We supply loading arms to lathe and mill builders, who bolt them beside their own machines and sell the pair as one cell. They keep asking for a floor-mounted six-axis robot arm for 20 kg with 1850 mm of reach. I expect to sell 400 a year. It should cost us about €8,000 to build, without the control cabinet. We're a casting and machining works. We can't cut bevel gears or grind gear teeth, and tooling for any one part has to stay under €10,000.

The builders' plinths are already drilled: four M16 threads on a 350 mm square, and 10 mm dowel holes on a 290 mm square. Their grippers fit an ISO 9409-1-63-4-M6 flange. They also want 24 V, eight signals and a 6 mm air line near the forearm, and a pad there with four M8 threads on 70 x 100 mm for valves. The hoists in their assembly halls limit the arm to 260 kg. The cell gives it 220 V and at most 5.6 kW. Expect dry workshop dust and 0 to 40 °C, so IP50 will do for the body, but the wrist gets splashed and needs IP54.

It has to turn at least 140 degrees to each side, because the pallets often stand behind it. The three big axes should reach 90 degrees a second and the wrist axes 200, and it should come back to a point within ±0.1 mm. If the power fails it must stay where it is, and after a weekend switched off it must still know its position. No cables hanging around the arm where a door or a pallet can catch them, please, apart from short loops at the joints.

# The design

## What 20 kg at full stretch does to the joints

The shoulder axis (J2) lies 170 mm in front of the base axis (J1). The lower arm is 730 mm long, the forearm 825.5 mm with a 100 mm offset, and the wrist 151.4 mm. Stretched out, that gives 170 + 730 + √(825.5² + 100²) + 151.4 = 1883 mm from J1 to the tool face.

The load then hangs 1.713 m from J2: 20 x 9.81 x 1.713 = 336 N m. The links bring the total to about 955 N m, an estimate still to be tested. So weight beyond the shoulder is the scarce thing in this arm. For the wrist I take a load whose centre lies 100 mm off the flange.

## Where the motors go, and what the links are made of

| Choice | Taken | Weighed | Why it loses |
|---|---|---|---|
| J1 motor | beside the axis, through a spur pair | on the axis | It blocks the centre, where 14 lines need a 51 mm circle. They would have to hang outside. |
| J2 motor | 2 kW | 3 kW | The motors' plates already add up to 6 kW against a 5.6 kW supply. |
| J5 motor | in the fork, with a belt | in the elbow, with a shaft through the forearm | The shaft needs bevel gears, which we can't cut. The motor's 1.9 kg costs J2 only 1.9 x 9.81 x 1.42 = 26 N m. |
| Moving links | aluminium | iron | J2 has 75 N m to spare, or 75 / (9.81 x 0.73) = 10 kg at the elbow. Iron weighs 2.7 times as much, so any elbow casting over 6 kg uses that up. |

The J4 motor sits in the elbow, close to J3, where it loads the shoulder little.

## Six drives from four motor types

| Axis | Needed, N m | Motor and total ratio | Rated / peak, N m |
|---|---|---|---|
| J1 | load alone, 20 x 1.883² x 4.5 rad/s² = 320 | 2 kW, 120.75 | 980 / 2450 |
| J2 | about 955 | 2 kW, 127.7 | 1030 / 2690 |
| J3 | load alone, 20 x 9.81 x 0.983 = 193 | 1 kW, 121 | 410 / 1030 |
| J4 | wrist bent square, 20 x 9.81 x 0.251 = 49, wrist 3 | 400 W, 59 | 62 / 186 |
| J5 | the same 52 | 400 W, 91.4 | 80 / 127 |
| J6 | load 100 mm beside the axis, 20 | 200 W, 50 | 24 / 72 |

To keep the build near €8,000, J1 and J2 share one motor type, and J4 and J5 another. J1 to J4 have cycloidal reducers, and J5 and J6 have strain-wave units. Their own main bearings carry the joints, so these need flat seats and pilots from us, not bearing fits. J5 also has an 80 x 100 x 10 ball bearing in the fork's other cheek.

J4's bearings carry the forearm as a cantilever: the load gives 20 x 9.81 x 0.867 = 170 N m at rest, and about 270 with the forearm and wrist, against 686. The J2 case is held by friction: 12 screws x 26 kN x 0.15 x 0.113 m = 5290 N m, almost twice the peak.

## Gears that need no grinding

The J1 pair has 28 and 92 teeth of module 2, and the J4 pair 32 and 70 of module 1. Both sit before their reducers, which divide their play. At J1, 0.08 mm of play on a 92 mm radius becomes 0.08 / 92 / 36.75 x 1883 = 0.045 mm at the tool. The steel comes hardened and tempered before it is hobbed, so no quench distorts the teeth.

## Pieces at 400 a year

| Pieces | Material | Process |
|---|---|---|
| Base | cast iron | sand cast, milled |
| Turret, lower arm, elbow, forearm tube, fork, wrist body, covers | aluminium A356 | sand cast, heat treated, machined |
| Gears, stop blocks | 42CrMo4 | turned; gears hobbed |
| Tool flange, output plate, journal, cable sleeves | steel C45 | turned |
| J2 stop bracket, hub washers | steel C45 | cut from plate; washers hardened |
| Collar, gland plate, pulleys, J6 plate | aluminium 6061-T6 | turned or milled |
| Panels, harness clamps, motor plate, base cover, tray | S235 or DC01 | laser cut; tray bent |
| Conduit clamps in the arm | aluminium 5052-H32 | laser cut, milled |
| Grommets, buffers, pads | rubber NBR | pressed in two-part moulds |
| Wrist gaskets | rubber NBR | die cut |

Sand patterns should suit the tooling limit; metal dies for links this size don't. Sand asks for 1.2° of draft, 3 mm fillets and 3 to 6 mm of stock on machined faces. The base doesn't move, so it can be iron with walls of 12 to 20 mm. The lower arm is a cored box, with walls of 9 to 10 mm in its middle.

## Stops for the three big axes

Rubber-faced steel stops meet J1 at ±157°, J2 at −142° and 68°, and J3 at −77° and 114°, just outside the working ranges. A spigot, dowels or a pocket takes each blow, so the screws only hold the stop against tipping. That they catch the arm at full speed isn't shown: the load alone brings 20 / 2 x (1.883 x 1.92)² = 131 J to J1's stop. The force on pins and castings must be worked out before release.

## Fourteen lines through turning joints

The harness rises through a 56 mm sleeve in J1. A 0.7 m loop in the base takes the twist, between two clamps with rubber grommets. Ten lines go on in a 34.5 mm conduit, which loops at the shoulder and the elbow and otherwise runs inside the lower arm. They fill 36% of its fittings. Four cables pass through J4 to the wrist. The signals and the air end on the elbow.

## Building it and getting back in

1. Screw the J1 drive into the turret, lower the turret over the sleeve in the base, and fasten it from below.
2. Add the J1 motor, then J2's reducer and motor, and hang the lower arm on J2.
3. Build the elbow with both its drives on the bench, and screw it to the arm.
4. Screw the forearm tube to J4. Build the fork and wrist on the bench, with liquid gasket under the J6 plate, the journal and the two reducers, set the belt, and join them to the tube.
5. Draw the cables in as the links meet, latch their contacts into the base socket, grease, and set the zeros with a gauge pin and key.

For service, one oval wrist cover opens the belt, and the other the J6 leads. The base panel comes out on its loop for new encoder cells; there are two, so one keeps the count while the other is changed.

## Check against the brief

| Target | Verdict |
|---|---|
| 20 kg | not shown yet: with the load's centre on the flange's axis and 100 mm off its face, J2 needs about 975 of its 1030 N m by estimate, and J3's 193 leaves out the links and those 100 mm. Both must be summed from the links' masses, and the links lightened if a rating is passed. J5 needs 52 of its 80 N m. A 50:1 reducer of the same size is rated 51 N m and would fall short if the load were held level for long, so J5 has the 80:1, rated about 80 N m by catalogue; at 240°/s its motor turns at 240 / 6 x 91.4 = 3660 rpm, and it can do 5000 |
| 1850 mm | met, 1883 mm |
| 140° each side | met, 155° |
| 90 and 200°/s | met: at least 110°/s on the big axes and 240°/s on the wrist; with full load at full stretch the controller holds J2 to about 94°/s, if its torque estimate is right |
| ±0.1 mm | to be tested |
| 260 kg | met, about 230 kg |
| 220 V, 5.6 kW | the controller, which isn't in the model, must hold what the six drives draw together to 5.2 kW, which leaves 400 W for the brakes (77 W), the tool (48 W) and the cabinet itself; to be tested |
| IP50, wrist IP54 | O-rings, gaskets and sealed covers; splashes could get in under the J6 plate, the journal and the J5 and J6 reducers, so these are bedded on liquid gasket, the J5 reducer at both its case and its output; body and wrist are still to be tested |
| 0 to 40 °C | the closed motors lose their heat through their flanges into the castings; to be tested |
| Holds without power | spring brakes on all six motors; J2's must hold 955 / 127.7 = 7.5 N m, and J5's holds only through its belt; to be tested. A torn belt would drop the wrist and its load. That hazard stays open until J5's reducer input gets a brake of its own; the manual must also have the belt checked every six months and changed every two years, and keep people from under a raised load |
| Keeps its position | multi-turn encoders with battery backup; to be tested |
| Plinth, tool flange, valve pad, signals, air | met: 20 mm holes for M16 on 350 mm, 10 mm dowel holes on 290 mm, a 63-4-M6 face, four M8 on 70 x 100 mm, ten contacts for 24 V and eight signals, a 6 mm union |
| Only short cable loops | met: conduit loops at the shoulder and elbow, and short open leads to the J1 and J2 motors |
| No bevel gears or ground teeth | met: two hobbed spur pairs and a belt |
| €10,000 of tooling a part | not costed; sand patterns and simple rubber moulds should serve it, but the dearest must be priced |
| €8,000 | not costed; sand castings, catalogue drives and shared motor types help, but the whole parts list needs quotes |

Trade-offs, some still open:
- By estimate, J2 works at 93% of its rating at full stretch, and at 95% with the load's centre 100 mm off the flange, so acceleration there is limited.
- An emergency stop of all three big axes puts about 970 N m on J4's bearings, by estimate, against 1372 allowed for a moment.
- J4, J5 and J6 have no stop buffers and rely on software limits. A failed limit would wind up the leads through J4 and J5, so these two still need stops or safety-rated limits.
- Two J1 case holes end 3 mm below the pinion's grease room, so they are drilled with flat bottoms.
- The wrist body enters the fork with 1 mm to spare on each side, so the cheeks must not be cast full.
- The lower arm's box has thick corners, which the foundry must watch for porosity; their feeders and chills are still to be worked out.

design.py (build123d, millimetres) builds the pieces and their assembly, and ends with product, the parts list, where each made piece names the folder of its shop programs. Its other words: bodies: what moves as one, the first standing still; joins: how the copies of a body hold; joints: a tree, each at 0 in the pose drawn; couples: gears, screws, belts and cables; cables: drawn only; order: each copy with the way it comes from, and how far; show: about six seconds of the product at work; stands: false if it is held, hung or bolted down; mounted: what a wall, door or bench holds; yearly: how many are made in a year; spec: the ratings, loads, sizes and flows of such a product; drives: what moves each axis; tools: tool points with their payload. Part 1 of 5:

FILE: design.py
"""Six-axis industrial robot arm for 20 kg, 1850 mm reach."""

import functools
import math
from bisect import bisect
from dataclasses import dataclass, replace
from itertools import accumulate

from build123d import *


# ---------------------------------------------------------------- axes
SHOULDER_X, SHOULDER_Z = 170, 494.6
ARM_LENGTH, ELBOW_OFFSET, FOREARM_LENGTH, WRIST_LENGTH = 730, 100, 825.5, 151.4
J2_POSE, J3_POSE, J5_POSE = 29, 0, 32

# Each link's frame: x forward, y along the pitch axes, the origin on its joint.
TURRET = Location()
ARM = Pos(SHOULDER_X, 0, SHOULDER_Z) * Rot(0, -J2_POSE, 0)
ELBOW = ARM * Pos(0, 0, ARM_LENGTH) * Rot(0, -J3_POSE, 0)
FOREARM = ELBOW * Pos(0, 0, ELBOW_OFFSET)
WRIST = FOREARM * Pos(FOREARM_LENGTH, 0, 0) * Rot(0, -J5_POSE, 0)

# ---------------------------------------------------------------- shop standards
DRAFT, CAST_FILLET = 1.2, 3  # degrees and mm, on sand castings
COVER_BOSS_R, SCALLOP, WIDE_SCALLOP = 15, (9.525, 14), (15.875, 14)  # round the covers' screws; the scallops' width and length, on the wrist and on the elbow
STOCK, SIDE_STOCK = 3, 6  # on machined faces across the pull, and along it
LEAD_IN, EDGE, FINE_EDGE = 0.8, 0.5, 0.3
PILOT_PLAY, TUBE_PLAY = 0.04, 0.1  # off the spigot's diameter; more in the forearm tube's milled seats, which have a dowel
PRESS, RING_PRESS = 0.06, 0.07  # on the diameter of a ground sleeve, and under a pulley's turned ring
# A diamond pin's shank is ground to m6, and its head lets its hole lie 0.11 nearer to the pilot or further from it
DIAMOND_PLAY, DIAMOND_LAND, DIAMOND_WAIST = 0.05, 0.2, 0.7  # off its diameter; its lands and its width between them, as parts of that diameter
RUN = 0.05  # a side, inside bought units
DRILL_POINT = 140
J1_BACKLASH = 0.04  # off each tooth: 0.04 mm at the tool
J4_BACKLASH = 0.08  # the centres may close by 0.22, of which the four slip fits take 0.08; 0.03 mm at the tool
PITCH = {3: 0.5, 4: 0.7, 5: 0.8, 6: 1, 8: 1.25, 10: 1.5, 12: 1.75, 14: 2}
TAP_DRILL = {3: 2.5, 4: 3.3, 5: 4.2, 6: 5, 8: 6.8, 10: 8.5, 12: 10.2, 14: 12}
CLEARANCE = {3: 3.4, 4: 4.5, 5: 5.5, 6: 6.6, 8: 9, 10: 11, 12: 13.5, 14: 15.5}
CAP_HEAD = {3: 5.5, 4: 7, 5: 8.5, 6: 10, 8: 13, 10: 16, 12: 18, 14: 21}
COUNTERBORE = {3: 6.5, 4: 8, 5: 10, 6: 11, 8: 15, 10: 18, 12: 20, 14: 24}
KEYS = {14: (5, 2.3), 19: (6, 2.8), 22: (6, 2.8)}  # DIN 6885: width, depth in the hub
LOCK_WASHERS, LOCK_WASHER_T = {4: (4.4, 7.6), 5: (5.4, 9)}, 1.8  # DIN 25201 wedge-locking pairs: bore and outside
END_THREADS = {14: (5, 8), 19: (6, 12), 22: (6, 15)}  # in a motor's shaft: thread, and how far its screw goes in
THICK_PLATE, PLATE, THIN_PLATE, SHEET, FOIL = 6.35, 4.76, 2.66, 1.52, 0.91
LIP = 0.6  # how far a seal's lip is pressed back by its shaft
CORD, CORD_GROOVE = 2, (2.7, 1.6)  # O-rings: groove width and depth
THIN_CORD, THIN_GROOVE = 1, (1.4, 0.8)
ZERO_D = 8  # at its zero, each joint has two holes in line for a gauge pin of this size, or two notches for a gauge key


def facing(way, x=0, y=0, z=0):
    """A place whose z looks along one of the link's axes."""
    turn = {"+X": Rot(0, 90, 0), "-X": Rot(0, -90, 0), "+Y": Rot(-90, 0, 0), "-Y": Rot(90, 0, 0), "+Z": Rot(0, 0, 0), "-Z": Rot(180, 0, 0)}
    return Pos(x, y, z) * turn[way]


OVER = facing("-Z")


def polar(r, angle):
    return r * math.cos(math.radians(angle)), r * math.sin(math.radians(angle))


def circle_of(pcd, count, start=0):
    return [polar(pcd / 2, start + 360 * k / count) for k in range(count)]


def grid(dx, dy):
    return [(dx / 2, dy / 2), (-dx / 2, dy / 2), (-dx / 2, -dy / 2), (dx / 2, -dy / 2)]


@dataclass(frozen=True)
class Bolts:
    """A set of screws. place lies on the face that is tapped and looks toward the heads; grip is what they clamp."""

    d: int
    length: int
    grip: float
    points: list
    place: Location
    through: float = 0  # the wall, where the thread runs right through it
    passage: float = 0  # how far the drill goes on, under a grease plug
    kind: str = "ISO4762"
    fine: float = 0  # the pitch, where it is not the coarse one
    washer: float = 0  # under each head: a lock washer where the grip is too short to keep the preload, or a plain one on a slot
    flat: bool = False  # drilled with a flat bottom, where a point would come too near a room behind it

    def on(self, place):
        return replace(self, place=place * self.place)

    @property
    def pitch(self):
        return self.fine or PITCH[self.d]

    @property
    def core(self):
        return self.d - self.fine if self.fine else TAP_DRILL[self.d]

    @property
    def thread(self):
        return self.through or math.ceil(self.length - self.grip - self.washer + 1.6 * self.pitch)

    @property
    def drilled(self):
        return self.through or self.passage or math.ceil(self.thread + 2 * self.pitch)

    @property
    def heads(self):
        return [self.place * Pos(x, y, self.grip + self.washer) for x, y in self.points]


@dataclass(frozen=True)
class Bore:
    """A machined round seat. place lies in its mouth and looks out; rough is its size as cast."""

    place: Location
    d: float
    depth: float
    rough: float = 0
    lead: float = LEAD_IN

    @property
    def far_side(self):
        """The same seat, where it runs through, as seen from its other end."""
        return replace(self, place=self.place * Pos(0, 0, -self.depth) * OVER, lead=0)


@dataclass(frozen=True)
class Dowels:
    """ISO 2338 pins or diamond pins, half in each of two pieces. place lies on the joint."""

    d: int
    length: int
    points: list
    place: Location
    under: float = 0.02  # the hole on this side holds the pin
    diamond: bool = False  # beside a close pilot, the pin's other half is relieved, so that it only clocks

    def on(self, place):
        return replace(self, place=place * self.place)

    @property
    def other_side(self):
        return replace(self, place=self.place * OVER, points=[(x, -y) for x, y in self.points], under=0)

    @property
    def reamed(self):
        return self.length / 2 + 1

    @property
    def drilled(self):
        return self.reamed + 2


def zero_hole(place, depth):
    """A reamed hole for the gauge pin."""
    return Dowels(ZERO_D, 2 * depth, [(0, 0)], place, under=0)


@dataclass(frozen=True)
class Notch:
    """A milled notch for the gauge key. place lies over its round end, and it runs out along x."""

    place: Location
    length: float
    depth: float


# ---------------------------------------------------------------- bought drives, to catalogue sizes
@dataclass(frozen=True)
class Motor:
    """An AC servo. Its origin is the middle of the flange face, and the shaft points to +z."""

    name: str
    frame: int
    flange: float
    stator: float
    brake: float
    encoder: float
    pilot: tuple
    pcd: float
    screw: int
    shaft: tuple
    grams: tuple  # stator, rotor, brake, encoder

    @property
    def length(self):
        return self.stator + self.brake + self.encoder

    @property
    def cord(self):
        """Of the O-ring round the pilot. A short pilot has the thin one, which leaves it 1.9 of its length in the bore."""
        return CORD if self.pilot[1] > 2 * CORD else THIN_CORD

    def bolts(self, length, place, through=0):
        return Bolts(self.screw, length, self.flange, circle_of(self.pcd, 4, 45), place * OVER, through)

    def seats(self, place, wall, rough):
        """In a gear case: the step that holds an O-ring round the pilot, and the pilot's bore below it."""
        width, depth = CORD_GROOVE if self.cord == CORD else THIN_GROOVE
        step = Bore(place * OVER, self.pilot[0] + 2 * width, depth, rough, 0)
        return step, Bore(step.place * Pos(0, 0, -depth), self.pilot[0], wall - depth, rough, FINE_EDGE)

    def end_screw(self, grip):
        """In the thread at the shaft's end: it draws a pinion or a reducer's input up against that end."""
        d, engaged = END_THREADS[self.shaft[0]]
        return Bolts(d, grip + engaged, grip, [(0, 0)], Pos(0, 0, self.shaft[1]))

    @property
    def plugs(self):
        """The mouths of the power and the encoder plug: angled on the side of large motors, at the back of small ones."""
        if self.frame == 130:
            return facing("-Y", 103, -28, -self.stator - 28), facing("-Y", 74, -22, 28 - self.length)
        if self.frame == 80:
            return facing("+Y", 16, 52, -self.stator / 2), facing("+Y", -16, 52, -self.stator / 2)
        return facing("-Z", 12, 0, -self.length - 6), facing("-Z", -12, 0, -self.length - 6)


MOTOR_130 = Motor("AC servo motor 130, 220 V 2 kW 9.55 N m 9 A, 2000 rpm rated, 3000 top, shaft seal, 24 V brake, multi-turn encoder", 130, 13, 116, 58, 52, (110, 5), 145, 8, (22, 57), (7000, 2300, 1900, 500))
MOTOR_80 = Motor("AC servo motor 80, 220 V 1 kW 4 N m 4.4 A, 2500 rpm rated, 3000 top, shaft seal, 24 V brake, multi-turn encoder", 80, 8, 104, 36, 26, (70, 3), 90, 6, (19, 35), (2700, 900, 750, 150))
MOTOR_400 = Motor("AC servo motor 60, 220 V 400 W 1.27 N m 2.8 A, 3000 rpm rated, 5000 top, shaft seal, 24 V brake, multi-turn encoder", 60, 7, 74, 32, 22, (50, 3), 70, 5, (14, 30), (1050, 350, 400, 100))
MOTOR_200 = Motor("AC servo motor 60, 220 V 200 W 0.64 N m 1.6 A, 3000 rpm rated, 5000 top, shaft seal, 24 V brake, multi-turn encoder", 60, 7, 46, 30, 20, (50, 3), 70, 5, (14, 30), (650, 250, 400, 100))


@dataclass(frozen=True)
class Reducer:
    """A precision reducer. Its origin is the middle of the case's mounting face, and the output looks to +z."""

    name: str
    ratio: float
    case: list  # (diameter, from z, to z), from the back to the front
    output_d: float
    output_z: tuple
    bore: float
    case_bolts: Bolts
    output_bolts: Bolts
    grams: tuple  # case, output, input, bearing
    pins: tuple  # the dowels that clock its case and its output: diameter, length, radius, angle
    race: tuple  # its main bearing: into the output, into the case, width
    o_ring: float = 0  # the bore of the ring in its output face, between its centre hole and its screws; none on a sealed unit

    @property
    def case_dowel(self):
        """Pressed into the case, on the side that its screws go on to."""
        (d, length, r, angle), face = self.pins[0], self.case_bolts.place
        return Dowels(d, length, [polar(r, -angle * Plane(face).z_dir.Z)], face * OVER, diamond=True)

    @property
    def closed(self):
        """The case covers the back of the output, so a press on the output would load the main bearing."""
        return self not in CYCLOIDAL

    @property
    def output_dowel(self):
        """Pressed into the output. On a closed unit it is pressed into the link, and its head slips into an H7 hole in the output"""
        d, length, r, angle = self.pins[1]
        pin = Dowels(d, length, [polar(r, angle)], self.output_bolts.place, diamond=True)
        return replace(pin.other_side, under=pin.under) if self.closed else pin


MAIN_BEARING, ROLLER_RING, MAIN_SEAL = (9, 4, 14), (2, 4, 7), (5, 6)  # the seal's height and width
J1_REDUCER = Reducer("hollow cycloidal reducer 100C, 36.75:1, 980 N m", 36.75, [(206, -7, 0), (245, 0, 53)], 190, (-12, 59), 67,
                     Bolts(10, 75, 53, circle_of(226, 16, 11.25), Pos()), Bolts(12, 55, 35, circle_of(150, 9, 10), Pos(0, 0, 59)), (7000, 9000, 1200, 1000),
                     ((8, 20, 113, 0), (10, 24, 75, 30)), MAIN_BEARING, 100)
J1_GREASE_WAY = (94, 3, 8, circle_of(84, 3, 30))  # in the output's face: a recess, its depth, and the holes down to it
HUB_CLUSTER = [polar(54, 0), polar(75, -15), polar(75, 0), polar(75, 15)]
CLUSTER_ANGLES = (90, 210, 330)
J2_REDUCER = Reducer("cycloidal reducer 110E, 127.7:1, 1078 N m", 127.7, [(208, -11, 0), (244, 0, 18), (208, 18, 58)], 182, (-14, 66), 24,
                     Bolts(10, 45, 18, circle_of(226, 12), Pos()),
                     Bolts(12, 50, 26 + PLATE, [tuple(Vector(p).rotate(Axis.Z, a))[:2] for a in CLUSTER_ANGLES for p in HUB_CLUSTER], Pos(0, 0, 66)), (5800, 9000, 600, 950),
                     ((8, 20, 113, -45), (10, 24, 70, 30)), MAIN_BEARING, 70)
TOP_CLUSTER, TOP_CLUSTER_ANGLES = [polar(48, a) for a in (-34, 0, 34)], (0, 180)
J3_REDUCER = Reducer("cycloidal reducer 40E, 121:1, 412 N m", 121, [(160, -11, 0), (190, 0, 16), (160, 16, 36)], 136, (-14, 44), 20,
                     Bolts(8, 40, 16, circle_of(175, 16, 11.25), Pos()),
                     Bolts(14, 50, 24 + PLATE, [tuple(Vector(p).rotate(Axis.Z, a))[:2] for a in TOP_CLUSTER_ANGLES for p in TOP_CLUSTER], Pos(0, 0, 44)), (3000, 4500, 300, 700),
                     ((6, 16, 87.5, 90), (10, 24, 48, 90)), MAIN_BEARING, 60)
J4_REDUCER = Reducer("hollow cycloidal reducer 10C with output seal, 27:1, 98 N m, main bearings for 686 N m of tilt and 1372 for a moment", 27,
                     [(110, -8, 0), (146, 0, 30), (112, 30, 42)], 90, (-10, 47), 34,
                     Bolts(6, 50, 37, circle_of(134, 8, 22.5), Pos()), Bolts(8, 20, 10, circle_of(66, 6, 30), Pos(0, 0, 47)), (2000, 1700, 450, 210),
                     ((5, 12, 67, 0), (6, 16, 33, 0)), (6, 4, 12), 44)
J5_REDUCER = Reducer("sealed strain wave reducer 25 with input shaft, 80:1, 80 N m", 80, [(76, -22, -14), (107, -14, 0), (86, 0, 13)], 62, (-14, 19), 14,
                     Bolts(5, 25, 14, circle_of(96, 8, 22.5), OVER, through=14), Bolts(6, 20, 8, circle_of(42, 8, 22.5), Pos(0, 0, 19)), (900, 500, 250, 80),
                     ((5, 12, 48.5, 0), (5, 12, 24, 0)), ROLLER_RING)
J6_REDUCER = Reducer("sealed strain wave reducer 20, 50:1, 33 N m", 50, [(56, -3, 0), (93, 0, 16), (70, 16, 30)], 58, (2, 35), 14,
                     Bolts(5, 25, 16, circle_of(82, 8, 22.5), Pos(), through=12), Bolts(6, 20, 10.4, circle_of(28, 6, 30), Pos(0, 0, 35)), (520, 320, 100, 60),
                     ((5, 12, 41, 0), (5, 12, 23, 180)), ROLLER_RING)
CYCLOIDAL = (J1_REDUCER, J2_REDUCER, J3_REDUCER, J4_REDUCER)
SLIM_BEARING, PILOT_BEARING = (80, 100, 10), (15, 28, 7)  # 6816 at J1's centre gear and in the fork, 6902 under the J1 pinion
BEARING_PRESS, PILOT_PRESS = 0.02, 0.01  # m5 and k5: each is pressed onto its shaft, up to a shoulder; the outer ring slides into an H7 seat
FLOAT = 0.5  # between the outer ring and the seat's floor: the reducer or motor beside it takes the thrust


def plug(place, wall):
    """A grease plug on its sealing ring, in a wall of that thickness."""
    return Bolts(8, 10, PLUG_RING[2], [(0, 0)], place, kind="ISO7380", **{"through" if wall < 15 else "passage": wall})


def air_port(place, wall):
    """The thread for a push-in bulkhead union."""
    return Bolts(14, UNION[2], 0, [(0, 0)], place, through=wall, fine=1)


PLUG_SPOT, PLUG_RING = 16, (8.2, 14, 1)  # DIN 7603 A 8 x 14
AIR_TUBE, UNION = 6, (17, 5, 18, 13, 8)  # across the flats, their height, thread length, diameter and height of the collet

# ---------------------------------------------------------------- base
ANCHOR_PITCH, ANCHOR_D, BASE_DOWEL_PITCH, BASE_DOWEL_D = 350, 20, 290, 10
FOOT_R, FOOT_H, FOOT_WAIST, FOOT_INNER = 40, 35, 192, 128
FOOT_PLATE_Z, BASE_PARTING = (12, 29), 20
FLARE, FLARE_BLEND = [(178, 28), (141, 95), (126, 169)], [(189, 28.5), (177, 32), (167, 42)]  # radius, height
BASE_LEDGE, BASE_NECK_R, BASE_TOP = 176, 102, 202
BASE_WALL, BASE_CEILING = 20, 160
BOX_REAR, BOX_W, BOX_Z, BOX_WALL, BOX_R = -240, 224, (14, 166), 12, 10
BOX_WINDOW = (170, 100, 90)  # width, height, middle
POST_X, POST_W, POST_TOP, POST_TAB = (-232, -140), 76, 244, (44, 24, 255)  # the J1 stop meets it at 157 degrees either way
POST_TAB_X, POST_WALL = -196, 16
POST_NOTCH = Notch(Pos(POST_TAB_X - POST_TAB[0] / 2 - ZERO_D, 0, POST_TAB[2]), POST_TAB[0] + 2 * ZERO_D, 6)
J1_PLACE = facing("-Z", z=257)
J1_SEAT = Bore(Pos(0, 0, BASE_TOP), J1_REDUCER.output_d, 4)
GUARD_LAND = 10  # the length of bore behind which a guard bush snaps
J1_GUARD_Z, J1_GUARD_SPOT = BASE_CEILING + STOCK, 74  # the spot face for that bush's lip
J1_SLEEVE_SEAT = Bore(Pos(0, 0, BASE_TOP - J1_SEAT.depth), 63, BASE_TOP - J1_SEAT.depth - J1_GUARD_Z - GUARD_LAND, 57)
J1_GUARD_SEAT = Bore(Pos(0, 0, J1_GUARD_Z + GUARD_LAND), 61, GUARD_LAND, J1_SLEEVE_SEAT.rough, 0)
J1_CARRIER_BOLTS = J1_REDUCER.output_bolts.on(J1_PLACE)
J1_CASE_BOLTS = replace(J1_REDUCER.case_bolts, flat=True).on(J1_PLACE)  # two of the holes end under the floor of the pinion's grease room
# J1's grease goes in at the turret, down through the reducer, and out at the base's neck
DRAIN_R, DRAIN_Z = 43, 185
BASE_PLUG = plug(facing("+Y", 0, BASE_NECK_R - 2, DRAIN_Z), BASE_NECK_R - 2 - DRAIN_R)
DRAIN = Bore(Pos(0, DRAIN_R, BASE_TOP - J1_SEAT.depth), 8, BASE_TOP - J1_SEAT.depth - DRAIN_Z + 5, lead=0)
PANEL_PLACE = facing("-X", BOX_REAR, 0, BOX_WINDOW[2])  # its x points up
PANEL = (132, 206, 8)
PANEL_BOLTS = Bolts(5, 12, PLATE, grid(116, 190) + [(58, 0), (-58, 0)], Pos())
SOCKET_PLACE = Pos(8, 0, PLATE)
SOCKET_FLANGE, SOCKET_HOOD, SOCKET_INSERT = (43, 140, 5.5), (43, 120, 29), (34, 106, 26)  # heavy-duty connector, size 24B
# Its six modules, 80 contacts in all: for each row of pins, where it lies in the module, their number, pitch and diameter
MODULE_PITCH, POWER_MODULE, PHASE_MODULE = 14.7, [(-3, 3, 10, 4), (4, 4, 7, 1.6)], [(y, 4, 7, 2.5) for y in (-3.2, 3.2)]
SIGNAL_MODULE = [(-4, 8, 3.2, 1), (0, 9, 3.2, 1), (4, 8, 3.2, 1)]
SOCKET_MODULES = [SIGNAL_MODULE, SIGNAL_MODULE, PHASE_MODULE, PHASE_MODULE, POWER_MODULE, POWER_MODULE]
PANEL_AIR = air_port(Pos(-29, 64, PLATE), PLATE)
SOCKET_BOLTS = Bolts(4, 10, SOCKET_FLANGE[2], grid(35, 130), SOCKET_PLACE, through=PLATE)
EARTH_LUG, EARTH_SPOT = (50, 14, 40), 22  # cast in the box's corner: its width, and from where to where behind the panel
EARTH_PLACE, TERMINAL = PANEL_PLACE * Pos(36, 70, -EARTH_LUG[1] - STOCK), (12, 1, 8.5)  # ring terminal: diameter, thickness, where it is cranked
TERMINAL_MOUTH = facing("-X", -18, 0, 6)
EARTH_BOLT = Bolts(6, 10, TERMINAL[1], [(0, 0)], EARTH_PLACE)
BASE_COVER_D, BASE_COVER_SEAT = 350, Bore(facing("-Z", z=FOOT_PLATE_Z[0]), 351, 2, 2 * (FLARE[0][0] - BASE_WALL), 0)
BASE_COVER_PLACE, BASE_COVER_BOLTS = BASE_COVER_SEAT.place * Pos(0, 0, -BASE_COVER_SEAT.depth), Bolts(5, 12, SHEET, circle_of(335, 4, 45), Pos(), washer=LOCK_WASHER_T)
TRAY = (104, 104, 21)  # across, out from the panel, height of its two legs
TRAY_PLACE = Pos(-47, 0, 0) * facing("+X")
TRAY_BOLTS = Bolts(4, 10, THIN_PLATE, [(-33, -40), (-33, 40)], OVER, through=PLATE, washer=LOCK_WASHER_T)
BOARD, BOARD_CORNER, STANDOFF = (96, 54, 1.6), 2, (4.2, 8)
BOARD_PLUG, PLUG_PITCH = (-40, 0), 2.5  # JST XH
CELLS, CELL_PEGS = [(-19, 11), (-19, -11)], (2.64, [(2.75, 5.995), (49.23, -5.995)])  # Keystone 2460 holders
BOARD_PLACE = TRAY_PLACE * Pos(58, 0, STANDOFF[1]) * Rot(0, 0, 90)
BOARD_BOLTS = Bolts(3, 8, BOARD[2], grid(88, 46), Pos())
LABEL = (84, 70, 3)
LABEL_PLACE = Pos(-182, -BOX_W / 2, BASE_PARTING) * Rot(-DRAFT, 0, 0) * facing("-Y", z=82)
LABEL_BOLTS = Bolts(3, 6, FOIL, grid(76, 62), Pos(), kind="ISO7380")

# ---------------------------------------------------------------- turret and J1
TURRET_Z, DRUM_TOP, DRUM_R, TURRET_FLANGE = J1_PLACE.position.Z, 342, 122, (134, 15)
GEAR_ROOM_R, GEAR_ROOM_TOP, PINION_ROOM = 100, 319, (35, 288)  # 3 or more clear of the gears, as cast
WALL_R, WALL_Y, WALL_RIM, WALL_DISH = 131, (-16, 45), 11, 14
WALL_OUTLINE = [(SHOULDER_X, SHOULDER_Z, WALL_R), (48, 240, 8), (168, 240, 8)]  # circles: x, z, radius
WALL_DISH_OUTLINE = [(SHOULDER_X, SHOULDER_Z, WALL_R - WALL_RIM), (63, 276, 10), (172, 276, 10)]
WALL_POCKET = [(128, 307, 7), (178, 307, 7), (188, 326, 7), (128, 326, 7)]
EYE_Z, EYE_R, EYE_T = 640, 14, 14
EYE_HOLE = zero_hole(facing("-Y", SHOULDER_X, -EYE_T, EYE_Z), EYE_T)
GUSSET = (93, (14, 84), (8, 8), 74)  # between the wall and the drum: x, its foot, its tip, and the tip's y
REAR_TAB = (-152, 15)  # its end, half its width
REAR_NOTCH = Notch(J1_PLACE * Pos(REAR_TAB[0] + 10) * Rot(0, 0, 180), 12, TURRET_FLANGE[1] + 2)
WALL_TAB = [(55, 588, 9), (52, 520, 6), (98, 590, 7)]
LUG_X, LUG_Y, LUG_Z, LUG_W = 68, 175, 271, 25
LUG_WEB = [(76, 80, 13), (166, 16, 9)]  # y, width, thickness
J1_MODULE, CENTRE_TEETH, J1_PINION_TEETH = 2, 92, 28
J1_MOTOR_PLACE = facing("-Z", 0, J1_MODULE * (CENTRE_TEETH + J1_PINION_TEETH) / 2, 376) * Rot(0, 0, 180)
MOTOR_PAD, MOTOR_SEAT_W, PEDESTAL_R = (142, 22), 134, 45
J1_MOTOR_BOLTS = MOTOR_130.bolts(30, J1_MOTOR_PLACE, through=MOTOR_PAD[1])
J1_MOTOR_STEP, J1_MOTOR_SEAT = MOTOR_130.seats(J1_MOTOR_PLACE, 6, 2 * PINION_ROOM[0])
J1_CASE_SEAT = Bore(J1_PLACE, J1_REDUCER.case[0][0], 8, 2 * GEAR_ROOM_R)
J1_CORE_D, J1_SEAL = 66, (65, 85, 7)
J1_BEARING_SEAT = Bore(facing("-Z", z=GEAR_ROOM_TOP), SLIM_BEARING[1], SLIM_BEARING[2] + 1 + FLOAT, J1_CORE_D)
J1_BEARING_RELIEF = Bore(J1_BEARING_SEAT.place * Pos(0, 0, -J1_BEARING_SEAT.depth), 92, 0.5, J1_CORE_D, 0)
J1_SEAL_SEAT = Bore(J1_BEARING_RELIEF.place * Pos(0, 0, -J1_BEARING_RELIEF.depth), J1_SEAL[1], J1_SEAL[2], J1_CORE_D, EDGE)
GEAR_PLACE, GEAR_W, GEAR_SHOULDER = Pos(0, 0, 293), 18, 27
GEAR_BOLTS = Bolts(6, 20, 11, circle_of(116, 6), Pos(), through=12)  # sunk
GEAR_SPIGOT, GEAR_TIP_R, SLIM_SHAFT_R = (80, 4), J1_MODULE * (CENTRE_TEETH / 2 + 1), (SLIM_BEARING[0] + BEARING_PRESS) / 2
CENTRE_GEAR = [(34, GEAR_SPIGOT[1]), (40, GEAR_SPIGOT[1]), (40, 0), (GEAR_TIP_R, 0), (GEAR_TIP_R, GEAR_W), (43, GEAR_W), (43, GEAR_SHOULDER), (SLIM_SHAFT_R, GEAR_SHOULDER),
               (SLIM_SHAFT_R, GEAR_SHOULDER + SLIM_BEARING[2]), (34, GEAR_SHOULDER + SLIM_BEARING[2])]


@dataclass(frozen=True)
class Pinion:
    """Keyed on a motor's shaft, whose end is drawn onto the floor of its blind bore. z = 0 is the far face of its teeth."""

    motor: Motor
    module: float
    teeth: int
    backlash: float
    width: float
    floor: float
    hub: tuple  # diameter, end
    stub: tuple = ()  # for a bearing beyond the teeth: diameter and length of its shoulder, and of its seat

    @property
    def place(self):
        """On its motor."""
        return Pos(0, 0, self.motor.shaft[1] + self.floor) * OVER

    @property
    def foot(self):
        return -sum(length for _, length in self.stub)

    @property
    def screw(self):
        return self.motor.end_screw(self.floor - self.foot)


KEY_RELIEF = 3.15  # the width of the groove that a blind keyway runs out into
J1_PINION = Pinion(MOTOR_130, J1_MODULE, J1_PINION_TEETH, J1_BACKLASH, 22, 28, (38, 60), ((18, 5), (PILOT_BEARING[0] + PILOT_PRESS, PILOT_BEARING[2])))
PILOT_Z = (J1_MOTOR_PLACE * J1_PINION.place * Pos(0, 0, J1_PINION.foot)).position.Z
PILOT_SEAT = Bore(Pos(0, J1_MOTOR_PLACE.position.Y, PINION_ROOM[1]), PILOT_BEARING[1], PINION_ROOM[1] - PILOT_Z + FLOAT, lead=EDGE)
PILOT_RELIEF = Bore(PILOT_SEAT.place * Pos(0, 0, -PILOT_SEAT.depth), 22, 8, lead=0)  # for the inner ring and the screw's head
J1_SLEEVE_PLACE, J1_SLEEVE_LENGTH, J1_SLEEVE_CONE = Pos(0, 0, 178), 163, (2.25, 6)  # it guards the harness inside J1, and its cone opens the seal's lip
J1_SLEEVE = [(28, 0), ((J1_SLEEVE_SEAT.d + PRESS) / 2, 0), ((J1_SLEEVE_SEAT.d + PRESS) / 2, 20), (J1_SEAL[0] / 2, 20), (J1_SEAL[0] / 2, J1_SLEEVE_LENGTH - J1_SLEEVE_CONE[1]),
             (J1_SEAL[0] / 2 - J1_SLEEVE_CONE[0], J1_SLEEVE_LENGTH), (28, J1_SLEEVE_LENGTH)]
J4_SLEEVE_BORE, J4_GUARD_GROOVE = 25, (26.4, 5)  # behind the land, a groove for the guard bush's barbs: diameter, width
GUARD_BUSHES = {"J1 guard bush": (J1_GUARD_SEAT.d, 54, 70), "J4 guard bush": (J4_SLEEVE_BORE, 21, 29)}  # snapped in at the sleeves' mouths: seat, bore, lip
GUARD_PLAY, GUARD_GRIP = 0.2, GUARD_LAND + 0.3  # off a bush's diameter, and from its lip to its barbs
GUARD_BARB, GUARD_FINGERS = (0.5, 4), (4, 6, 1)  # a barb's catch and ramp; the fingers' number, width and slits
# A grommet is moulded with its holes under the cables' size, and slit to each with a knife as the cable is laid in. The slits have no width
GROMMET_T, GROMMET_GRIP, HOLE_GRIP = 14, 2, 0.4  # how much is pressed off its diameter or its length; off a cable's diameter
# At each end of J1's loop a split clamp squeezes one round the harness. On the turret its foot closes the bore
GROMMET_COLLAR, GROMMET_FOOT = (88, 346), (72, 5)  # diameter, top; the foot's bore and height
FOOT_SEAT = Bore(J1_SEAL_SEAT.place * Pos(0, 0, -J1_SEAL_SEAT.depth), GROMMET_FOOT[0], GROMMET_COLLAR[1] - DRUM_TOP + 4, J1_CORE_D, 0)
CLAMP_BORE, CLAMP_R, CLAMP_T = 58, 36, 7.94
CLAMP_EARS, CLAMP_TAB = (18, 79), (55, 42)  # from the split, and across
CLAMP_BOLTS = Bolts(4, 25, CLAMP_EARS[0], [(0, -35), (0, 35)], facing("+X", z=CLAMP_T / 2))
CLAMP_FOOT_BOLTS = Bolts(5, 16, CLAMP_T, [(-47, -13), (-47, 13)], Pos())
CLAMP_PLACE, CLAMP_BOSS_R = Pos(0, 0, DRUM_TOP + GROMMET_FOOT[1]), 8
TRAY_CLAMP_PLACE = facing("+X", TRAY[1], 0, 61) * Rot(0, 0, 180)  # on the battery tray's inner leg
TRAY_CLAMP_BOLTS = replace(CLAMP_FOOT_BOLTS, grip=CLAMP_T + THIN_PLATE, place=TRAY_CLAMP_PLACE * Pos(0, 0, -THIN_PLATE))  # with nuts
TRAY_GROMMET_TURN = 15  # so that the loop lies without twist at J1's zero
CLAMP_NUT = (CLAMP_FOOT_BOLTS.d, 8, 4.7)  # ISO 4032: thread, across the flats, height
HARNESS = {"J2 encoder": 6, "J2 power": 9, "J1 encoder": 6, "J1 power": 9, "J3 power": 7, "J4 encoder": 5, "J4 power": 5.5, "air": AIR_TUBE, "signal": 5,
           "J6 power": 5.5, "J6 encoder": 5, "J5 encoder": 5, "J5 power": 5.5, "J3 encoder": 5}  # diameters, in their order round the grommet
HARNESS_R, HARNESS_START = 21, 25
HARNESS_WEB = (2 * math.pi * HARNESS_R - sum(HARNESS.values())) / len(HARNESS)
HARNESS_HOLES = {name: polar(HARNESS_R, HARNESS_START + math.degrees((run - (d + HARNESS_WEB) / 2) / HARNESS_R))
                 for (name, d), run in zip(HARNESS.items(), accumulate(d + HARNESS_WEB for d in HARNESS.values()))}
PILLAR_X, PILLAR_W, PILLAR_Y, PILLAR_TOP = 47, 18, (-52, -28), 413
CONDUIT_PLATE, CONDUIT_PLATE_PLACE = (114, 62, 8), facing("-Y", 0, PILLAR_Y[0], 383)
CONDUIT_PLATE_BOLTS = Bolts(5, 14, PLATE, grid(2 * PILLAR_X, 44), Pos())
# The conduit is corrugated PA of size 29. The ten lines fill 36% of its bore, and of its fittings'
CONDUIT_D, FITTING_THREAD, FITTING = 34.5, (40, 1.5), (46, 38, 12, 29)  # fitting: diameter, length, thread length, bore
FITTING_NUT = (FITTING_THREAD[0], FITTING[0], 5)
# A stop block is a steel pin in a rubber sleeve. Its spigot takes the blow, and its flange and screw the tipping; its z points away from its seat.
STOP_SPIGOT, STOP_FLANGE, STOP_PIN, STOP_SLEEVE_D = (30, 8), (50, 6), (32, 48), 52  # diameter, length
STOP_SEAT = Bore(Pos(), STOP_SPIGOT[0], STOP_SPIGOT[1] + 1)
STOP_BLOCK_BOLT = Bolts(14, 80, STOP_SEAT.depth + STOP_PIN[1], [(0, 0)], Pos(0, 0, -STOP_SEAT.depth))
STOP_BLOCK = [(0, -STOP_SPIGOT[1]), ((STOP_SPIGOT[0] - PILOT_PLAY) / 2, -STOP_SPIGOT[1]), ((STOP_SPIGOT[0] - PILOT_PLAY) / 2, 0), (STOP_FLANGE[0] / 2, 0),
              (STOP_FLANGE[0] / 2, STOP_FLANGE[1]), (STOP_PIN[0] / 2, STOP_FLANGE[1]), (STOP_PIN[0] / 2, STOP_PIN[1]), (0, STOP_PIN[1])]
STRETCH = 1.5  # by which the bore of a rubber sleeve is smaller than its core
J1_STOP_PLACE, NOSE_R = facing("-Z", 160, 0, TURRET_Z), 28

# ---------------------------------------------------------------- J2
J2_PLACE = facing("-Y", SHOULDER_X, -18, SHOULDER_Z)
J2_BOSS_R, J2_ROOM = 127, (96, 15, 52)  # the room: radius, floor, radius of the way to the motor
J2_CASE_BOLTS = J2_REDUCER.case_bolts.on(J2_PLACE)
J2_CASE_SEAT = Bore(J2_PLACE, J2_REDUCER.case[0][0], 12, 2 * J2_ROOM[0])
J2_MOTOR_PLACE = facing("-Y", SHOULDER_X, WALL_Y[1] + 1, SHOULDER_Z) * Rot(0, 0, -90)
J2_MOTOR_BOLTS = MOTOR_130.bolts(30, J2_MOTOR_PLACE)
J2_MOTOR_STEP, J2_MOTOR_SEAT = MOTOR_130.seats(J2_MOTOR_PLACE, J2_MOTOR_PLACE.position.Y - J2_ROOM[1], 2 * J2_ROOM[2])
J2_END_SCREW = MOTOR_130.end_screw(55)  # its key passes the hub's plug hole, as at J3
# The arm's lug meets the bracket's pad at -142 degrees, and a second stop block behind the wall at 68
BRACKET_R, BRACKET_T, BRACKET_ARC = 141.5, 50.8, (-112, -68)  # the stop bracket: middle radius, thickness, angles
BRACKET_BOLTS = Bolts(10, 60, 39, [polar(BRACKET_R, a) for a in (-105, -93)], Pos())
BRACKET_DOWELS = Dowels(12, 30, [polar(BRACKET_R, a) for a in (-83, -75)], Pos())  # in line with the blow, which they take
BRACKET_DOWEL_HOLES = replace(BRACKET_DOWELS.other_side, under=-0.03)  # reamed over size in the bracket, so that it slips onto both
PAD, PAD_R, PAD_BUSH = (36, 42, 18), 3, (7, 10, 1)  # a steel bush for each screw to tighten on: body, flange and its height
PAD_BOLTS = Bolts(5, 12, 4, [(-10, 0), (10, 0)], Pos(), kind="ISO7380")  # their heads leave 11 of rubber to squeeze
BRACKET_PAD = (BRACKET_R, PAD[0], -105, -74)  # its seat on the turret: radius, width, angles
J2_PAD_PLACE = Rot(0, 0, BRACKET_ARC[1]) * facing("+Y", BRACKET_R, 0, BRACKET_T - PAD[1] / 2)
J2_STOP_AT, J2_STOP_BOSS = polar(151, 174), (30, 48)  # the boss: radius, length
J2_STOP_BOSS_OUTLINE = [(*J2_STOP_AT, J2_STOP_BOSS[0]), (*polar(98, 174), 44)]
STOP_PLACES = [J1_STOP_PLACE, J2_PLACE * Pos(*J2_STOP_AT)]
LUG_BOLTS = [Bolts(8, 14, 0, [(-LUG_X, 0), (LUG_X, 0)], facing(way, 0, y, LUG_Z)) for way, y in (("-Y", -LUG_Y), ("+Y", LUG_Y))]
DRUM_PLUG_Z, PLUG_BOSS = 313, (14, 5)  # the boss round J2's plug: radius, height
TURRET_PLUGS = [plug(facing("-Y", 0, 2 - DRUM_R, DRUM_PLUG_Z), 24), plug(facing("+Y", 0, J1_MOTOR_PLACE.position.Y + PEDESTAL_R - 2, DRUM_PLUG_Z), 10),
                plug(facing("+Y", SHOULDER_X + 88, WALL_Y[1] - WALL_DISH + PLUG_BOSS[1] - 2, SHOULDER_Z), 22)]

# ---------------------------------------------------------------- lower arm
BOW_R, BOW_Y = 1300, -230  # the outer face is one arc
HUB_R, TOP_HUB_R = 105, 83
ARM_ROWS = [(25, 102, -93), (60, 96, -97), (110, 86, -106), (170, 78, -123), (250, 72, -141), (370, 67, -156), (490, 66, -157), (580, 68, -150),
            (650, 75, -137), (700, 81, -128)]  # along, half the width, inner face
ARM_END_Y, ARM_FULL, ARM_WALL = (-92, -122), 7, 9
ARM_ROOM_ROWS = [(56, 62, -116), (110, 68, -118), (170, 67, -133), (250, 62, -150), (370, 57, -165), (490, 56, -166), (580, 58, -159), (640, 58, -146),
                 (694, 53, -140)]
FLUTE_R, FLUTE_DEPTH, FLUTE_SPAN = 27, 15, (150, 580)
HUB_PLACE, TOP_HUB_PLACE = facing("+Y", 0, -80, 0), facing("+Y", 0, -103, ARM_LENGTH)
HUB_SEAT, TOP_HUB_SEAT = Bore(HUB_PLACE, J2_REDUCER.output_d, 4), Bore(TOP_HUB_PLACE, J3_REDUCER.output_d, 3)
HUB_WELL, TOP_HUB_WELL = (97, -110), (75, -130)  # radius, floor
WELL_FLATS = [Bore(facing("-Y", 0, y - STOCK, z), 2 * r - 10, STOCK, lead=0) for (r, y), z in ((HUB_WELL, 0), (TOP_HUB_WELL, ARM_LENGTH))]
TOP_FLANGE, HUB_RIB_Z, HUB_RIB_T = (94, 8), 36, 8
J2_ARM_PLACE, J3_ARM_PLACE = facing("-Y", 0, J2_PLACE.position.Y, 0), facing("-Y", 0, -62, ARM_LENGTH)
J2_HUB_BOLTS, J3_HUB_BOLTS = J2_REDUCER.output_bolts.on(J2_ARM_PLACE), J3_REDUCER.output_bolts.on(J3_ARM_PLACE)
WASHER_MARGIN, TOP_WASHER_MARGIN = 12, 14
WASHER_PLACES = [facing("-Y", 0, HUB_WELL[1], 0) * Rot(0, 0, a) for a in CLUSTER_ANGLES]
TOP_WASHER_PLACES = [facing("-Y", 0, TOP_HUB_WELL[1], ARM_LENGTH) * Rot(0, 0, a) for a in TOP_CLUSTER_ANGLES]
ARM_PLUGS = [plug(facing("-Y", 0, HUB_WELL[1], 0), 27), plug(facing("-Y", 0, TOP_HUB_WELL[1], ARM_LENGTH), 25)]
STRAP, STRAP_PLACES = (76, 25), [facing("-Y", 0, -221, z) for z in (138, 592)]
STRAP_BOLTS = Bolts(4, 10, THIN_PLATE, [(-25, 0), (25, 0)], Pos(), kind="ISO7380")
# Two clamps hold the conduit in the arm. A saddle closes on its seat; their half-round rib enters a corrugation, and their mouths are rounded
SADDLE, SADDLE_SEAT_H, SADDLE_CROWN_R = (84, 15.88, 13), 20, 20.5  # width, thickness, height of the saddle's feet
SADDLE_BORE, SADDLE_RIB, SADDLE_MOUTH_R = CONDUIT_D - 0.5, (31.5, 2), 3  # the rib: diameter, width
SADDLE_ROUGH = SADDLE_RIB[0] - 2  # the bore of the blank
SADDLE_PLACES, SADDLE_WALL = [facing("+Y", 0, -191, 108), facing("+Y", 0, -188, 643)], 7
SADDLE_AXIS = Pos(0, 0, SADDLE_SEAT_H) * facing("-Y")  # on the split, along the conduit

SADDLE_BOLTS = Bolts(5, 40, SADDLE_SEAT_H + SADDLE_WALL, [(-35, 0), (35, 0)], facing("-Z", z=SADDLE_SEAT_H), through=SADDLE[2])
ARM_LUG, ARM_LUG_ROWS = (38, 146), [(-32, 34), (-70, 34), (-134, 82)]  # meets the J2 stops: height, radius; y, width
ARM_LUG_HOLE = zero_hole(facing("+Y", 0, ARM_LUG_ROWS[0][0], EYE_Z - SHOULDER_Z), 12)
J3_ZERO_AT = polar(106, 4)  # in the lugs of the arm and the elbow
HUB_LUG, HUB_LUG_T = [(66, 0, 26), (*J3_ZERO_AT, 12)], (17, 11)  # its thickness at the root and at the tip
HUB_LUG_HOLE = zero_hole(TOP_HUB_PLACE * Pos(J3_ZERO_AT[0], -J3_ZERO_AT[1]), HUB_LUG_T[0] - 2)
# The J3 stop: a rubber ring on a steel core, whose foot is let into the arm. The elbow's lugs meet it at -77 and 114 degrees.
BUMPER, BUMPER_PLACE = (60, 26, 19), facing("+Y", 0, TOP_HUB_PLACE.position.Y, ARM_LENGTH - 120)
BUMPER_CORE, BUMPER_FOOT = (44, 20), 8
BUMPER_BOLTS = Bolts(8, 35, BUMPER_FOOT + BUMPER[2] - 9, [(-12, 0), (12, 0)], Pos(0, 0, -BUMPER_FOOT))

# ---------------------------------------------------------------- elbow, J3 and J4
BARREL_R, BARREL_Y = 105, (-100, 123)
TEARDROP = [(0, 0, BARREL_R), (78, 132, 27)]
ELBOW_WALL, ELBOW_FRONT = 10, 210
ELBOW_ROWS = [(-103, 20, 76, 22, 2.2, 2.2), (-92, 0, 98, 52, 2.4, 2.6), (-66, -20, 130, 70, 2.4, 3), (-20, -40, 184, 77, 2.4, 3.2), (25, -52, 234, 80, 2.4, 3.6),
              (62, -54, 253, 81, 2.2, 3.9), (100, -24, 246, 81, 2, 3.9), (135, 2, 233, 80, 2, 3.6), (170, 16, 212, 79, 2, 2.9), (196, 21, 190, 78.5, 2, 2.2),
              (ELBOW_FRONT, 21.5, 179.5, 78.5, 2, 2), (ELBOW_FRONT + SIDE_STOCK, 21.5, 178.5, 78.5, 2, 2)]  # x, bottom, top, half the width, fullness below and above
CREST, CREST_HALF = [(46, 255), (135, 236), (200, 189)], (56, 20)  # along the elbow's back: x, top; half its width at each end
CHEEK = [(92, 34, 10), (158, 114, 8), (118, 164, 20), (52, 180, 24), (28, 100, 20)]  # the flat on the gland's side
CHEEK_ROWS, CHEEK_BLEND = [(0, 22), (62, 20), (83, 0)], 7  # from the parting; how far its outline is grown
J3_PLACE = facing("-Y", 0, J3_ARM_PLACE.position.Y, 0)
J3_CASE_BOLTS = J3_REDUCER.case_bolts.on(J3_PLACE)
J3_WELL = Bore(facing("-Y", 0, BARREL_Y[0], 0), 192, J3_PLACE.position.Y - BARREL_Y[0], 186)
J3_ROOM = (74, -32)  # radius, floor
J3_CASE_SEAT = Bore(J3_PLACE, J3_REDUCER.case[0][0], 12, 2 * J3_ROOM[0])
J3_MOTOR_PLACE = facing("-Y", 0, -10, 0)
J3_MOTOR_BOLTS = MOTOR_80.bolts(20, J3_MOTOR_PLACE)
J3_MOTOR_FLAT = Bore(J3_MOTOR_PLACE * OVER * Pos(0, 0, STOCK), 116, STOCK, 64, 0)
J3_MOTOR_STEP, J3_MOTOR_SEAT = MOTOR_80.seats(J3_MOTOR_PLACE, J3_MOTOR_PLACE.position.Y - J3_ROOM[1], J3_MOTOR_FLAT.rough)
J3_END_SCREW = MOTOR_80.end_screw(48)
ELBOW_LUGS = [[(88, 8, 26), (118, 22, 17)], [(*polar(88, 136), 24), (*polar(118, 136), 15)]]
ELBOW_LUG_HOLE = zero_hole(J3_WELL.place * Pos(*J3_ZERO_AT), 12)
SIDE_COVER_PLACE = facing("+Y", 0, BARREL_Y[1], 0)  # its y points down
SIDE_COVER_ROWS = [(0, 3), (38, 6), (44, 10), (64, 46)]  # height, how far the round end is drawn in
SIDE_COVER_TIP = [(78, 132, 24), (77, 130, 22), (75, 127, 20), (60, 102, 11)]
SIDE_COVER_BOLTS = Bolts(4, 20, 12, [polar(97, a) for a in (20, 90, 180)] + [(97, -84), (27, -125)], Pos())
HATCH_PLACE = Pos(-29, 0, 172) * Rot(0, -50, 0)
HATCH, HATCH_WINDOW, HATCH_DEPTH = (226, 126, 45), (198, 100, 30), 45
HATCH_COVER_ROWS = [(0, 0), (14, 2), (26, 16), (36, 36)]  # height, how far the outline is drawn in
HATCH_BOLTS = Bolts(4, 16, 8, grid(110, 113) + [(106, 0), (-106, 0)], Pos())
ACCESSORY_PLACE = Pos(108, 0, 251) * Rot(0, 18, 0)
ACCESSORY_PITCH, ACCESSORY_RIB = (70, 100), (23, 58, 36)  # four M8 threads; a rib's width, half length and depth
ACCESSORY_BOLTS = Bolts(8, 12, 0, grid(*ACCESSORY_PITCH), ACCESSORY_PLACE)
MARK_BLOCK = (198, 205, 16, 18)  # x, top, length, half width
MARK_NOTCH = Notch(facing("+X", ELBOW_FRONT, 0, MARK_BLOCK[1] - ZERO_D / 2 - 1) * Rot(0, 0, 180), 8, ELBOW_FRONT - MARK_BLOCK[0] + MARK_BLOCK[2] / 2 + 1)
# The user's ports on the motor's side: a signal socket on a pad, and an air union
USER_PAD, USER_PAD_Y = [(100, 112, 30), (130, 112, 25), (158, 112, 8)], 86
USER_SPOT = Bore(facing("+Y", 129, USER_PAD_Y + 1, 112), 38, 3, lead=0)
USER_PLACE, USER_HOLE = USER_SPOT.place * Pos(0, 0, -USER_SPOT.depth), (18.5, 18)  # diameter, depth
USER_SOCKET = (26, 2, (19, 13), (17.75, 10))  # MIL-DTL-26482, shell 12: flange, its thickness, and diameter and length before and behind it
USER_BOLTS = Bolts(3, 8, USER_SOCKET[1], grid(20.6, 20.6), Pos())
AIR_SPOT = Bore(facing("+Y", 38, 82, 180), 27, 9, lead=0)
ELBOW_AIR = air_port(AIR_SPOT.place * Pos(0, 0, -AIR_SPOT.depth), 13)
GLAND_PLACE, GLAND_D, GLAND_T, GLAND_BOSS = facing("-Y", 58, -86, 160), 84, 5, (54, 8)  # the boss for the fitting's thread: diameter, top
GLAND_BOLTS = Bolts(4, 12, GLAND_T, circle_of(70, 4, 20), Pos())
# The gland plate's spigot squeezes a grommet against a shoulder in the elbow, so that it grips and seals the ten lines
GLAND_SPIGOT, GLAND_HOLE, GLAND_WALL = 5, 40, (68, 22)  # the wall round the seat: diameter, depth
GLAND_SEAT = Bore(GLAND_PLACE, 52, GLAND_SPIGOT + GROMMET_T - GROMMET_GRIP, GLAND_HOLE)
GLAND = [(FITTING_THREAD[0] / 2, -GLAND_SPIGOT), ((GLAND_SEAT.d - TUBE_PLAY) / 2, -GLAND_SPIGOT), ((GLAND_SEAT.d - TUBE_PLAY) / 2, 0), (GLAND_D / 2, 0), (GLAND_D / 2, GLAND_T),
         (GLAND_BOSS[0] / 2, GLAND_T), (GLAND_BOSS[0] / 2, GLAND_BOSS[1]), (FITTING_THREAD[0] / 2, GLAND_BOSS[1])]
ELBOW_GROMMET_PLACE = GLAND_PLACE * Pos(0, 0, -GLAND_SEAT.depth)
THIN_CABLES = [name for name in HARNESS if name[:2] not in ("J1", "J2") and name != "J3 power"]
BUNDLE = {"J3 power": (0, 0), **dict(zip(reversed(THIN_CABLES), circle_of(22, len(THIN_CABLES), 210)))}  # in that grommet and in the conduit
J4_PLACE = facing("+X", ELBOW_FRONT, 0, ELBOW_OFFSET)
J4_MODULE, J4_WHEEL_TEETH, J4_PINION_TEETH = 1, 70, 32
J4_MOTOR_PLACE = facing("+X", 140, 0, ELBOW_OFFSET + J4_MODULE * (J4_WHEEL_TEETH + J4_PINION_TEETH) / 2) * Rot(0, 0, 90)
BULKHEAD_X, GEAR_CASE_X, J4_MOTOR_PAD = 143, (156, 188), (64, 10)
J4_CASE_BOLTS = J4_REDUCER.case_bolts.on(J4_PLACE)
J4_CASE_SEAT = Bore(J4_PLACE, J4_REDUCER.case[0][0], 9, 96)
J4_MOTOR_BOLTS = MOTOR_400.bolts(16, J4_MOTOR_PLACE)
J4_MOTOR_STEP, J4_MOTOR_SEAT = MOTOR_400.seats(J4_MOTOR_PLACE, GEAR_CASE_X[0] - J4_MOTOR_PLACE.position.X, 44)
J4_SEAL = (30, 42, 7)
J4_SEAL_SEAT = Bore(facing("+X", GEAR_CASE_X[0], 0, ELBOW_OFFSET), J4_SEAL[1], J4_SEAL[2], 33, EDGE)
# Two plugs for J4's gear case, and behind the barrel the way out for J3's grease, which goes in at the arm's hub
ELBOW_PLUGS = [*(plug(facing(way, 178, y, 112), 12) for way, y in (("-Y", -77), ("+Y", 77))), plug(facing("-X", 3 - BARREL_R, -38, 0), BARREL_R - J3_ROOM[0])]
J4_WHEEL_PLACE, J4_WHEEL_W, J4_WHEEL_BORE = facing("-X", 176, 0, ELBOW_OFFSET), 12, 38
J4_WHEEL_BOLTS = Bolts(3, 20, J4_WHEEL_W, circle_of(46, 6), Pos())
J4_PINION = Pinion(MOTOR_400, J4_MODULE, J4_PINION_TEETH, J4_BACKLASH, 16, 8, (28, 28))
COLLAR_R, COLLAR_SINK = J4_REDUCER.case[1][0] / 2, J4_REDUCER.case_bolts.d
COLLAR = [(COLLAR_R, 0.3), (78, 0.3), (78, 61), (73.5, 61), (73.5, 43), (59, 43), (59, J4_REDUCER.case[1][2]), (COLLAR_R, J4_REDUCER.case[1][2])]

# ---------------------------------------------------------------- forearm, fork and wrist
J4_FOREARM_PLACE = facing("+X", ELBOW_FRONT)
TUBE_START, TUBE_END = 272, 582
TUBE_PLACE, TUBE_LENGTH = facing("+X", TUBE_START), TUBE_END - TUBE_START
TUBE_FLANGE, TUBE_NECK, TUBE_WAIST, TUBE_END_FLANGE = (78, 27), (54, 76), (40, 278), (54, 298)  # radius, along
TUBE_WALL, TUBE_FLARE = 9, (61, 48)
TUBE_SEAT, TUBE_END_SEAT = (104, 5), (72, 5)
TUBE_BOLTS = Bolts(8, 40, 28, circle_of(130, 6), Pos(), through=17)
TUBE_DOWEL = Dowels(6, 16, [polar(65, 30)], Pos())
TUBE_NOTCH = Notch(OVER * Pos(1 - TUBE_FLANGE[0]) * Rot(0, 0, 180), 6, 12)
FORK_BOLTS = Bolts(6, 25, 12, circle_of(94, 6), Pos(0, 0, TUBE_LENGTH) * OVER)
FORK_DOWEL = Dowels(5, 12, [polar(46, 30)], Pos(0, 0, TUBE_LENGTH))
# The screw pockets are milled from the side, as no tool passes the other flange
TUBE_POCKETS = [(TUBE_BOLTS, 18, 57.5, 48), (FORK_BOLTS, 15, 41.5, 36)]  # width, floor radius, length
# Between the J4 reducer and the forearm, under the collar: the output plate and the cable sleeve
OUTPUT_PLATE = [(14, -15), (J4_REDUCER.output_d / 2, -15), (J4_REDUCER.output_d / 2, -17), (72.5, -17), (72.5, 0), ((TUBE_SEAT[0] - TUBE_PLAY) / 2, 0),
                ((TUBE_SEAT[0] - TUBE_PLAY) / 2, 4), (14, 4)]
J4_SLEEVE_END, J4_SLEEVE_CONE = -138, (1.5, 4)
J4_SLEEVE = [(J4_SLEEVE_BORE / 2, J4_SLEEVE_END), (J4_SEAL[0] / 2 - J4_SLEEVE_CONE[0], J4_SLEEVE_END), (J4_SEAL[0] / 2, J4_SLEEVE_END + J4_SLEEVE_CONE[1]), (J4_SEAL[0] / 2, -15),
             (14 + PRESS / 2, -15), (14 + PRESS / 2, 4), (J4_SLEEVE_BORE / 2, 4)]
FORK_OUTLINE, FORK_Y = [(664, 0, 63), (FOREARM_LENGTH, 0, 74)], (-88, 102)
FORK_RIM, FORK_GAP, FORK_ROOT = 12, 50, (748, 712, 76)  # the root of the gap: x in the middle, x at that height
GAP_BLENDS = (6, 4)  # in the gap's corners, and round its edges
FORK_NECK, FORK_BLEND, FORK_BORE = (54, 70), 14, 58  # the neck: radius, length
NECK_GROMMET_PLACE = facing("+X", TUBE_END - 3)
NECK_HOLES = {"J5 power": (-7, -8), "J5 encoder": (2, -11), "J6 encoder": (10, -5), "J6 power": (17, 3)}
FORK_NOTCH = Notch(facing("+X", FOREARM_LENGTH + FORK_OUTLINE[1][2], -58, 0) * Rot(0, 0, 90), 9, 6)
FORK_ROOM, FORK_ROOM_Y = [(664, 0, 51), (700, -44, 9), (729, 0, 7), (700, 44, 9)], (-64, 62)
BELT_BAY_Y, BELT_TEETH, BELT_PITCH, BELT_W = 72, 85, 5, 8
MOTOR_PULLEY_TEETH, J5_PULLEY_TEETH = 28, 32  # 83 N in the belt at J5's peak torque
BELT_CENTRES = (BELT_TEETH - (MOTOR_PULLEY_TEETH + J5_PULLEY_TEETH) / 2) * BELT_PITCH / 2
BELT_CORD, BELT_BACK = 0.57, 1.6
PULLEY_GROOVE = (2.16, 1.6, 6, 0.48)  # HTD 5M: depth, radius at the bottom, angle of the flanks, radius at the tips
# The motor's pulley guides the belt between a rim and a ring. The other has no ring, so that the belt slips on
PULLEY_Y, PULLEY_W, PULLEY_RIM = 89, 11, (3, 2)  # the rim: how far it stands over the teeth, thickness
# Each is keyed, and a screw in the shaft's end draws the floor of its blind bore onto that end, which sets its place
PULLEY_FLOOR = BELT_BAY_Y + MOTOR_400.shaft[1] - PULLEY_Y
PULLEY_BOLT = replace(MOTOR_400.end_screw(4), place=Pos(0, 0, PULLEY_FLOOR), kind="ISO7380")
PULLEY_KEY_PLAY = 0.07  # a D10 keyway, which slides over the key; the end screw's clamp keeps the pulley from working in it
PULLEY_HUB = (28, PULLEY_FLOOR + PULLEY_BOLT.grip)  # diameter, end
J5_PLACE = facing("-Y", FOREARM_LENGTH, 64, 0)
J5_CASE_BOLTS = J5_REDUCER.case_bolts.on(J5_PLACE)
J5_WELL = Bore(facing("+Y", FOREARM_LENGTH, BELT_BAY_Y, 0), 112, BELT_BAY_Y - J5_PLACE.position.Y, 106)
J5_CASE_SEAT = Bore(J5_PLACE * OVER, J5_REDUCER.case[2][0], J5_PLACE.position.Y - FORK_GAP, 80)
J5_MOTOR_PLACE = facing("+Y", FOREARM_LENGTH - BELT_CENTRES, BELT_BAY_Y, 0)
J5_MOTOR_BOLTS = MOTOR_400.bolts(12, Pos(), through=THICK_PLATE)
MOTOR_PLATE, MOTOR_PLATE_SLOT, MOTOR_WINDOW = (70, 96, 25), 8, (72, 66, 8)
SLOT_WASHER = (5.3, 10, 1)  # ISO 7089 M5, which bridges a slot of that plate: bore, outside, thickness
MOTOR_PLATE_BOLTS = Bolts(5, 16, THICK_PLATE, grid(24, 80), Pos(), through=BELT_BAY_Y - FORK_ROOM_Y[1], washer=SLOT_WASHER[2])
J5_BEARING_SEAT = Bore(facing("-Y", FOREARM_LENGTH, FORK_ROOM_Y[0], 0), SLIM_BEARING[1], SLIM_BEARING[2] + FLOAT, 93)
OVAL_PLACES = [facing("-Y", 0, FORK_Y[0], 0), facing("+Y", 0, FORK_Y[1], 0)]
OVAL_INSET, OVAL_H, OVAL_EDGE, COVER_WALL = 2, 14, 10, 4.5
GASKET_T, GASKET_INSETS, REBATE = 1, (4.5, 13), (4.2, 0.8)  # the cover's land bears on the fork, and its rebate (inset, depth) squeezes the gasket
OVAL_BOLTS = Bolts(4, 16, 8, [(x + dx * (r - 7), dy * (r - 7)) for (x, _, r), end in zip(FORK_OUTLINE, (-1, 1)) for dx, dy in ((0, end), (end, 0), (0, -end))], Pos(), kind="ISO7380")
WRIST_R, WRIST_W, WRIST_FRONT, WRIST_ROOM = 65, 94, 82, (55, 70, 88)  # the room: radius, width, height of its mouth
WRIST_EDGE = 10  # the chamfer, as cast
J5_WRIST_PLACE = facing("-Y", 0, J5_PLACE.position.Y, 0)
J5_OUTPUT_BOLTS = J5_REDUCER.output_bolts.on(J5_WRIST_PLACE)
WRIST_SEAT = Bore(facing("+Y", 0, WRIST_W / 2, 0), J5_REDUCER.output_d, 2, lead=EDGE)
WRIST_ASIDE = (J5_REDUCER.output_dowel.length / 2 - WRIST_SEAT.depth) / 2  # the body enters the fork this far off centre, so that its dowel passes the cheek
WRIST_FLAT = Bore(facing("-Y", 0, WRIST_ROOM[1] / 2, 0), 55, 2, lead=0)
WRIST_NOTCH = Notch(facing("-Y", WRIST_FRONT - 10, -WRIST_W / 2, 0), 11, 5)
JOURNAL_PLACE = facing("-Y", 0, -WRIST_W / 2, 0)  # hollow, for the J6 leads
